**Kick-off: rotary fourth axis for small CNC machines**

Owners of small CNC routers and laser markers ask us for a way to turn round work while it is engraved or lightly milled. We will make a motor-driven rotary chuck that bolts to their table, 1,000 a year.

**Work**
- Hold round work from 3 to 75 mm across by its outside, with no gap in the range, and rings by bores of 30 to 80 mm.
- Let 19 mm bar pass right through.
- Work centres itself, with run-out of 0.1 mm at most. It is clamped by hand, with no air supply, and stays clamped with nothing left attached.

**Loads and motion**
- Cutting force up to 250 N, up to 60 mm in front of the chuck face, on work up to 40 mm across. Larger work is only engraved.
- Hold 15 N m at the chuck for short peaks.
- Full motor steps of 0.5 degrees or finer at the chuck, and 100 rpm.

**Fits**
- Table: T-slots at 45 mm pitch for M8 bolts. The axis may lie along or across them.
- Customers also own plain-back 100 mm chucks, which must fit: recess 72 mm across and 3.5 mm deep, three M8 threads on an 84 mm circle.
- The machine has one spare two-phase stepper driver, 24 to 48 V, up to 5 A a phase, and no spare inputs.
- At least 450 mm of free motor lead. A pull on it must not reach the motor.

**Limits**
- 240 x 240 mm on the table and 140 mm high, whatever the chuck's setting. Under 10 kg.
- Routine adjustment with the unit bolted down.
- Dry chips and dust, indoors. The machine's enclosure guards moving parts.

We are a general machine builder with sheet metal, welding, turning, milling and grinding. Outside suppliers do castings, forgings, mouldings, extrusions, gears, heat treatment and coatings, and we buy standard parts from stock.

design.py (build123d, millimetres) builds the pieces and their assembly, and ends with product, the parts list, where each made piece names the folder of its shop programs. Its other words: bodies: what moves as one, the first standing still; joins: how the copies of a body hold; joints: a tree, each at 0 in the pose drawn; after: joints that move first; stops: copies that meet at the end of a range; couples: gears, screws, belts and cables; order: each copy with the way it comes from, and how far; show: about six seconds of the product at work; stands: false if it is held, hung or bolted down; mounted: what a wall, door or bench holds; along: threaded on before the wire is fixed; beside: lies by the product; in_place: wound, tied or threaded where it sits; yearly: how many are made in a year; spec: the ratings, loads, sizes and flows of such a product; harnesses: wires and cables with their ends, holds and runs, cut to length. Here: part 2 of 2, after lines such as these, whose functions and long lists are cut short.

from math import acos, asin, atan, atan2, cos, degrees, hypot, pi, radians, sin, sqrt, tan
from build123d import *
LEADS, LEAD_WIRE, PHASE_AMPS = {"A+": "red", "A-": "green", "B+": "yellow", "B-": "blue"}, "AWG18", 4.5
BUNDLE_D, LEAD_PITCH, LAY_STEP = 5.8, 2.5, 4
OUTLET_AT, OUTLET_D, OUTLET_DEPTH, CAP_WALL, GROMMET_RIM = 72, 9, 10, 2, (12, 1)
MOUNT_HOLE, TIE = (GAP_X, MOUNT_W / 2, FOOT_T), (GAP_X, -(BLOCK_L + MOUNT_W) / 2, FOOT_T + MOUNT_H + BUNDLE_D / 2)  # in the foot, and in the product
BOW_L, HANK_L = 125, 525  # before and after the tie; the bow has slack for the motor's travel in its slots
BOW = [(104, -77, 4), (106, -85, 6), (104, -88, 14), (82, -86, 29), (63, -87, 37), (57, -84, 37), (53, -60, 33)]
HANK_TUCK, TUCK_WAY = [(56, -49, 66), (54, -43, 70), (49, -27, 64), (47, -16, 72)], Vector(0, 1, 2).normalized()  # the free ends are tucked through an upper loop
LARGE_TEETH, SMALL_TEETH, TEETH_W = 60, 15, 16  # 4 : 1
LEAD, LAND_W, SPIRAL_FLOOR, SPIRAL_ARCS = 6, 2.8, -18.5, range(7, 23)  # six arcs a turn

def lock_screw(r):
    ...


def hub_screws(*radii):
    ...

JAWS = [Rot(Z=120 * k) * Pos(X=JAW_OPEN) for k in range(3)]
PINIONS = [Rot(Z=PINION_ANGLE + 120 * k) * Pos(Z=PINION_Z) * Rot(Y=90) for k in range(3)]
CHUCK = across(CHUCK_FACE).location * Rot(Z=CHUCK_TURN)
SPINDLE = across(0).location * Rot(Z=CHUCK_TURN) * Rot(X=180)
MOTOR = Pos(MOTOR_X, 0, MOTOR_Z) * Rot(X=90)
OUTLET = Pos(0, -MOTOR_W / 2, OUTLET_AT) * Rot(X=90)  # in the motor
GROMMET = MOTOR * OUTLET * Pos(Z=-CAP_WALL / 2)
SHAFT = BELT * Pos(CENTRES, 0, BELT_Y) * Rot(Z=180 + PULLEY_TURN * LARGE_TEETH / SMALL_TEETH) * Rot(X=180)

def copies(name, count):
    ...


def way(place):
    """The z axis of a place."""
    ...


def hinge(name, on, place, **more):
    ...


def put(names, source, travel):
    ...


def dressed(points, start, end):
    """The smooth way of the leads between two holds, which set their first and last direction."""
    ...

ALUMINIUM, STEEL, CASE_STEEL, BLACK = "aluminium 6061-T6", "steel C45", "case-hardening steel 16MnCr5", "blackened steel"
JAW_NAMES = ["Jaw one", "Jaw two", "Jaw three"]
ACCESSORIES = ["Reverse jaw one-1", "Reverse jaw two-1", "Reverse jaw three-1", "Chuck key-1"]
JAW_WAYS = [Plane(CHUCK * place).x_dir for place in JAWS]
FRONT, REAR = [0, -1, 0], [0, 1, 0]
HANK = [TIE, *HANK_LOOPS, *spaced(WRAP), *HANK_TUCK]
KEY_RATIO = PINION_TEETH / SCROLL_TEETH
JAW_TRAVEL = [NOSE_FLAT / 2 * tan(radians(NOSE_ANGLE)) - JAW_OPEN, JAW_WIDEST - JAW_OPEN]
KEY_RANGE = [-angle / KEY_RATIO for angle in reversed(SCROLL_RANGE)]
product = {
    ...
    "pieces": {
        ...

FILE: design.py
        "Lock washer": {"bought": "split lock washer DIN 127 B 6", "finish": "zinc steel", "material": "spring steel", "grams": 0.8},
        "Motor nut": {"bought": "ISO4032 M6", "finish": "zinc steel"},
        "Chuck screw": {"bought": "ISO4762 M8x20", "finish": BLACK},
        "Cover screw": {"bought": "ISO10642 M3x10", "finish": BLACK},
        "Lock screw": {"bought": "ISO4026 M5x8", "finish": BLACK},
        "Set screw": {"bought": "ISO4026 M5x6", "finish": BLACK},
    },
    "bodies": {
        "frame": ["Foot-1"],
        "motor": ["Motor shaft-1", "Small pulley-1", "Small flange-1", *copies("Set screw", 2)],
        "spindle": ["Spindle-1", *copies("Inner ring", 2), "Parallel key-1", "Tab washer-1", "Lock nut-1", "Lock screw-1", "Large pulley-1",
                    *copies("Large flange", 2), "Chuck body-1", *copies("Chuck screw", 3),
                    *copies("Retaining pin", 3), "Cover-1", *copies("Cover screw", 3), "Oiler-1", "Oiler ball-1"],
        "scroll": ["Scroll-1"],
        "key": ["Pinion-1"], "idler 2": ["Pinion-2"], "idler 3": ["Pinion-3"],
        **{name.lower(): [f"{name}-1"] for name in JAW_NAMES},
    },
    # The lock and set screws also take threadlocker, which is not listed
    "joins": [
        ["Inner ring-1", "Spindle-1", "press"],
        *[[ring, "Bearing block-1", "press"] for ring in copies("Outer ring", 2)],
        *[["Large pulley-1", flange, "stake"] for flange in copies("Large flange", 2)],
        ["Small pulley-1", "Small flange-1", "stake"],
        ["Oiler-1", "Chuck body-1", "press"],
    ],
    "joints": [
        hinge("motor", "frame", SHAFT),
        hinge("spindle", "frame", SPINDLE),
        hinge("key", "spindle", CHUCK * PINIONS[0], range=KEY_RANGE),
        hinge("scroll", "spindle", CHUCK),
        hinge("idler 2", "spindle", CHUCK * PINIONS[1]),
        hinge("idler 3", "spindle", CHUCK * PINIONS[2]),
        # The jaws have no outer stop and wind right out for changing; their range ends at the chuck's capacity
        *[{"name": name.lower(), "type": "slide", "on": "spindle", "moves": name.lower(), "at": (CHUCK * place).position, "axis": out, "range": JAW_TRAVEL}
          for name, place, out in zip(JAW_NAMES, JAWS, JAW_WAYS)],
    ],
    "stops": [{"joint": "key", "at": KEY_RANGE[0], "between": ["Jaw one-1", "Jaw two-1"]}],
    "couples": [
        {"follows": "spindle", "drive": "motor", "ratio": SMALL_TEETH / LARGE_TEETH, "between": ["Large pulley-1", "Small pulley-1"], "belt": "Belt-1"},
        {"follows": "scroll", "drive": "key", "ratio": -KEY_RATIO, "between": ["Scroll-1", "Pinion-1"]},
        *[{"follows": f"idler {k}", "drive": "scroll", "ratio": -1 / KEY_RATIO, "between": [f"Pinion-{k}", "Scroll-1"]} for k in (2, 3)],
        *[{"follows": name.lower(), "drive": "scroll", "ratio": -LEAD / 360, "between": [f"{name}-1", "Scroll-1"]} for name in JAW_NAMES],
    ],
    # Leads and grommet come with the motor. The tie is closed once the belt is tensioned; it takes any pull, and keeps slack from creeping toward the chuck.
    # The hank is undone when the axis is set up, and the free ends go on to the machine's stepper driver.
    "harnesses": [{
        "name": "Motor leads", "after": "Motor nut-4",
        "ends": {"motor": {"on": "Motor-1", "by": "lead", "at": (MOTOR * OUTLET * Pos(Z=-OUTLET_DEPTH)).position, "out": way(GROMMET)},
                 "driver": {"by": "open", "at": HANK[-1], "out": -TUCK_WAY, "row": [1, 0, 0], "pitch": LEAD_PITCH}},
        "holds": {"grommet": {"by": "Grommet-1", "at": GROMMET.position, "along": way(GROMMET)},
                  "tie": {"tie": "Tie mount-1", "at": TIE, "along": REAR}},
        "runs": [{"via": ["motor", OUTLET_DEPTH - CAP_WALL / 2, "grommet", BOW_L, *dressed([(MOTOR * OUTLET).position, *BOW, TIE], way(GROMMET), REAR),
                          "tie", HANK_L, *dressed(HANK, REAR, TUCK_WAY), "driver"], "dressed": True}],
        "wires": [[net, f"motor.{pin}", f"driver.{pin}", f"{LEAD_WIRE} {colour}", PHASE_AMPS] for pin, (net, colour) in enumerate(LEADS.items(), 1)],
    }],
    "order": [
        {"group": "chuck", "steps": [
            {"put": ["Chuck body-1"]},
            put(["Oiler-1", "Oiler ball-1"], FRONT, 10),
            *[put(f"{name}-1", out, 50) for name, out in zip(JAW_NAMES, JAW_WAYS)],
            put("Scroll-1", REAR, 45),
            *[put(name, way(CHUCK * place), 45) for name, place in zip(copies("Pinion", 3), PINIONS)],
            put(copies("Retaining pin", 3), REAR, 35),
            put("Cover-1", REAR, 35),
            put(copies("Cover screw", 3), REAR, 20)]},
        {"group": "spindle", "steps": [
            {"put": ["Spindle-1"]},
            put(["Outer ring-1", "Inner ring-1"], REAR, 120),
            put("@chuck", FRONT, 10),
            put(copies("Chuck screw", 3), REAR, 140)]},
        {"group": "large pulley", "steps": [{"put": ["Large pulley-1"]}, put("Large flange-1", FRONT, 10), put("Large flange-2", REAR, 10)]},
        {"group": "small pulley", "steps": [{"put": ["Small pulley-1"]}, put("Small flange-1", REAR, 10)]},
        {"put": ["Bearing block-1"]},
        # The block is warmed to 80 C, so that both outer rings slide in by hand.
        put("@spindle", FRONT, 120),
        put(["Outer ring-2", "Inner ring-2"], REAR, 55),
        put("Motor plate-1", REAR, 40),
        put(copies("Plate screw", 4), REAR, 50),
        # The foot goes on the cold block and is slid back against the motor plate, so that the plate seats on the block alone.
        put("Foot-1", [0, 0, -1], 10),
        put(copies("Foot screw", 4), [0, 0, -1], 40),
        put("Parallel key-1", way(SPINDLE * lock_screw(0)), 5),
        put("@large pulley", REAR, 40),
        put("Tab washer-1", REAR, 15),
        # Once cold, the nut is turned 10 degrees past the end of all float and its tab is bent up; the lock screw then takes the play out of the key.
        put("Lock nut-1", REAR, 15),
        put("Lock screw-1", way(SPINDLE * lock_screw(0)), 12),
        # The cable tie is threaded through its mount before the motor goes on, with its outlet downward.
        put("Tie mount-1", [0, 0, 1], 10),
        put("Mount screw-1", [0, 0, 1], 20),
        put(["Motor-1", "Motor shaft-1", "Grommet-1"], FRONT, 40),
        put(copies("Washer", 4), REAR, 10),
        put(copies("Lock washer", 4), REAR, 10),
        put(copies("Motor bolt", 2), REAR, 35),
        put(copies("Motor nut", 4)[:2], FRONT, 80),
        put("@small pulley", REAR, 30),
        *[put(name, way(SHAFT * place), 12) for name, place in zip(copies("Set screw", 2), hub_screws(0, 0))],
        # With the motor slid in, the belt is laid over the large pulley and then the small one; the motor is drawn out and clamped.
        {"put": ["Belt-1"], "in_place": "wound"},
        put(copies("Motor screw", 2), FRONT, 110),
        put(copies("Motor nut", 4)[2:], REAR, 15),
        *[put(name, [0, 0, 1], 20) for name in ACCESSORIES],
    ],
    "show": [
        {"move": {"key": KEY_RANGE[1]}, "seconds": 1.5},
        {"move": {"key": 0}, "seconds": 1.5},
        {"move": {"motor": 1440}, "seconds": 3, "steady": True},
    ],
    "spec": {
        "size": [206, 213, 115], "grams": 9000, "volts": 48, "watts": 13,
        "mates": [["Motor plate-1", "NEMA 34 mount", MOTOR.position, FRONT], ["Chuck body-1", "plain chuck 100"], ["Spindle-1", "back plate 100"],
                  ["Spindle-1", "shaft seat 6006"], ["Bearing block-1", "housing seat 6006"]],
        # The spindle's torque is what the motor holds; stepping, it gives three quarters of that, and the belt bears 10 Nm for good.
        "work": [{"drive": "motor", "by": "motor", "out": "spindle", "travel": 90, "newtons": 16000, "rated": 4400},
                 {"drive": "key", "by": "hand", "out": "jaw one", "travel": 16, "newtons": 3300, "rated": 25000}],
        "loads": [{"joint": "key", "newton_metres": 25}, {"joint": "spindle", "newton_metres": 17.6}, {"on": "Chuck body-1", "newtons": 300, "way": [0, 0, -1]}],
    },
    "stands": False,
    "mounted": ["Foot-1"],
    "beside": ACCESSORIES,
}
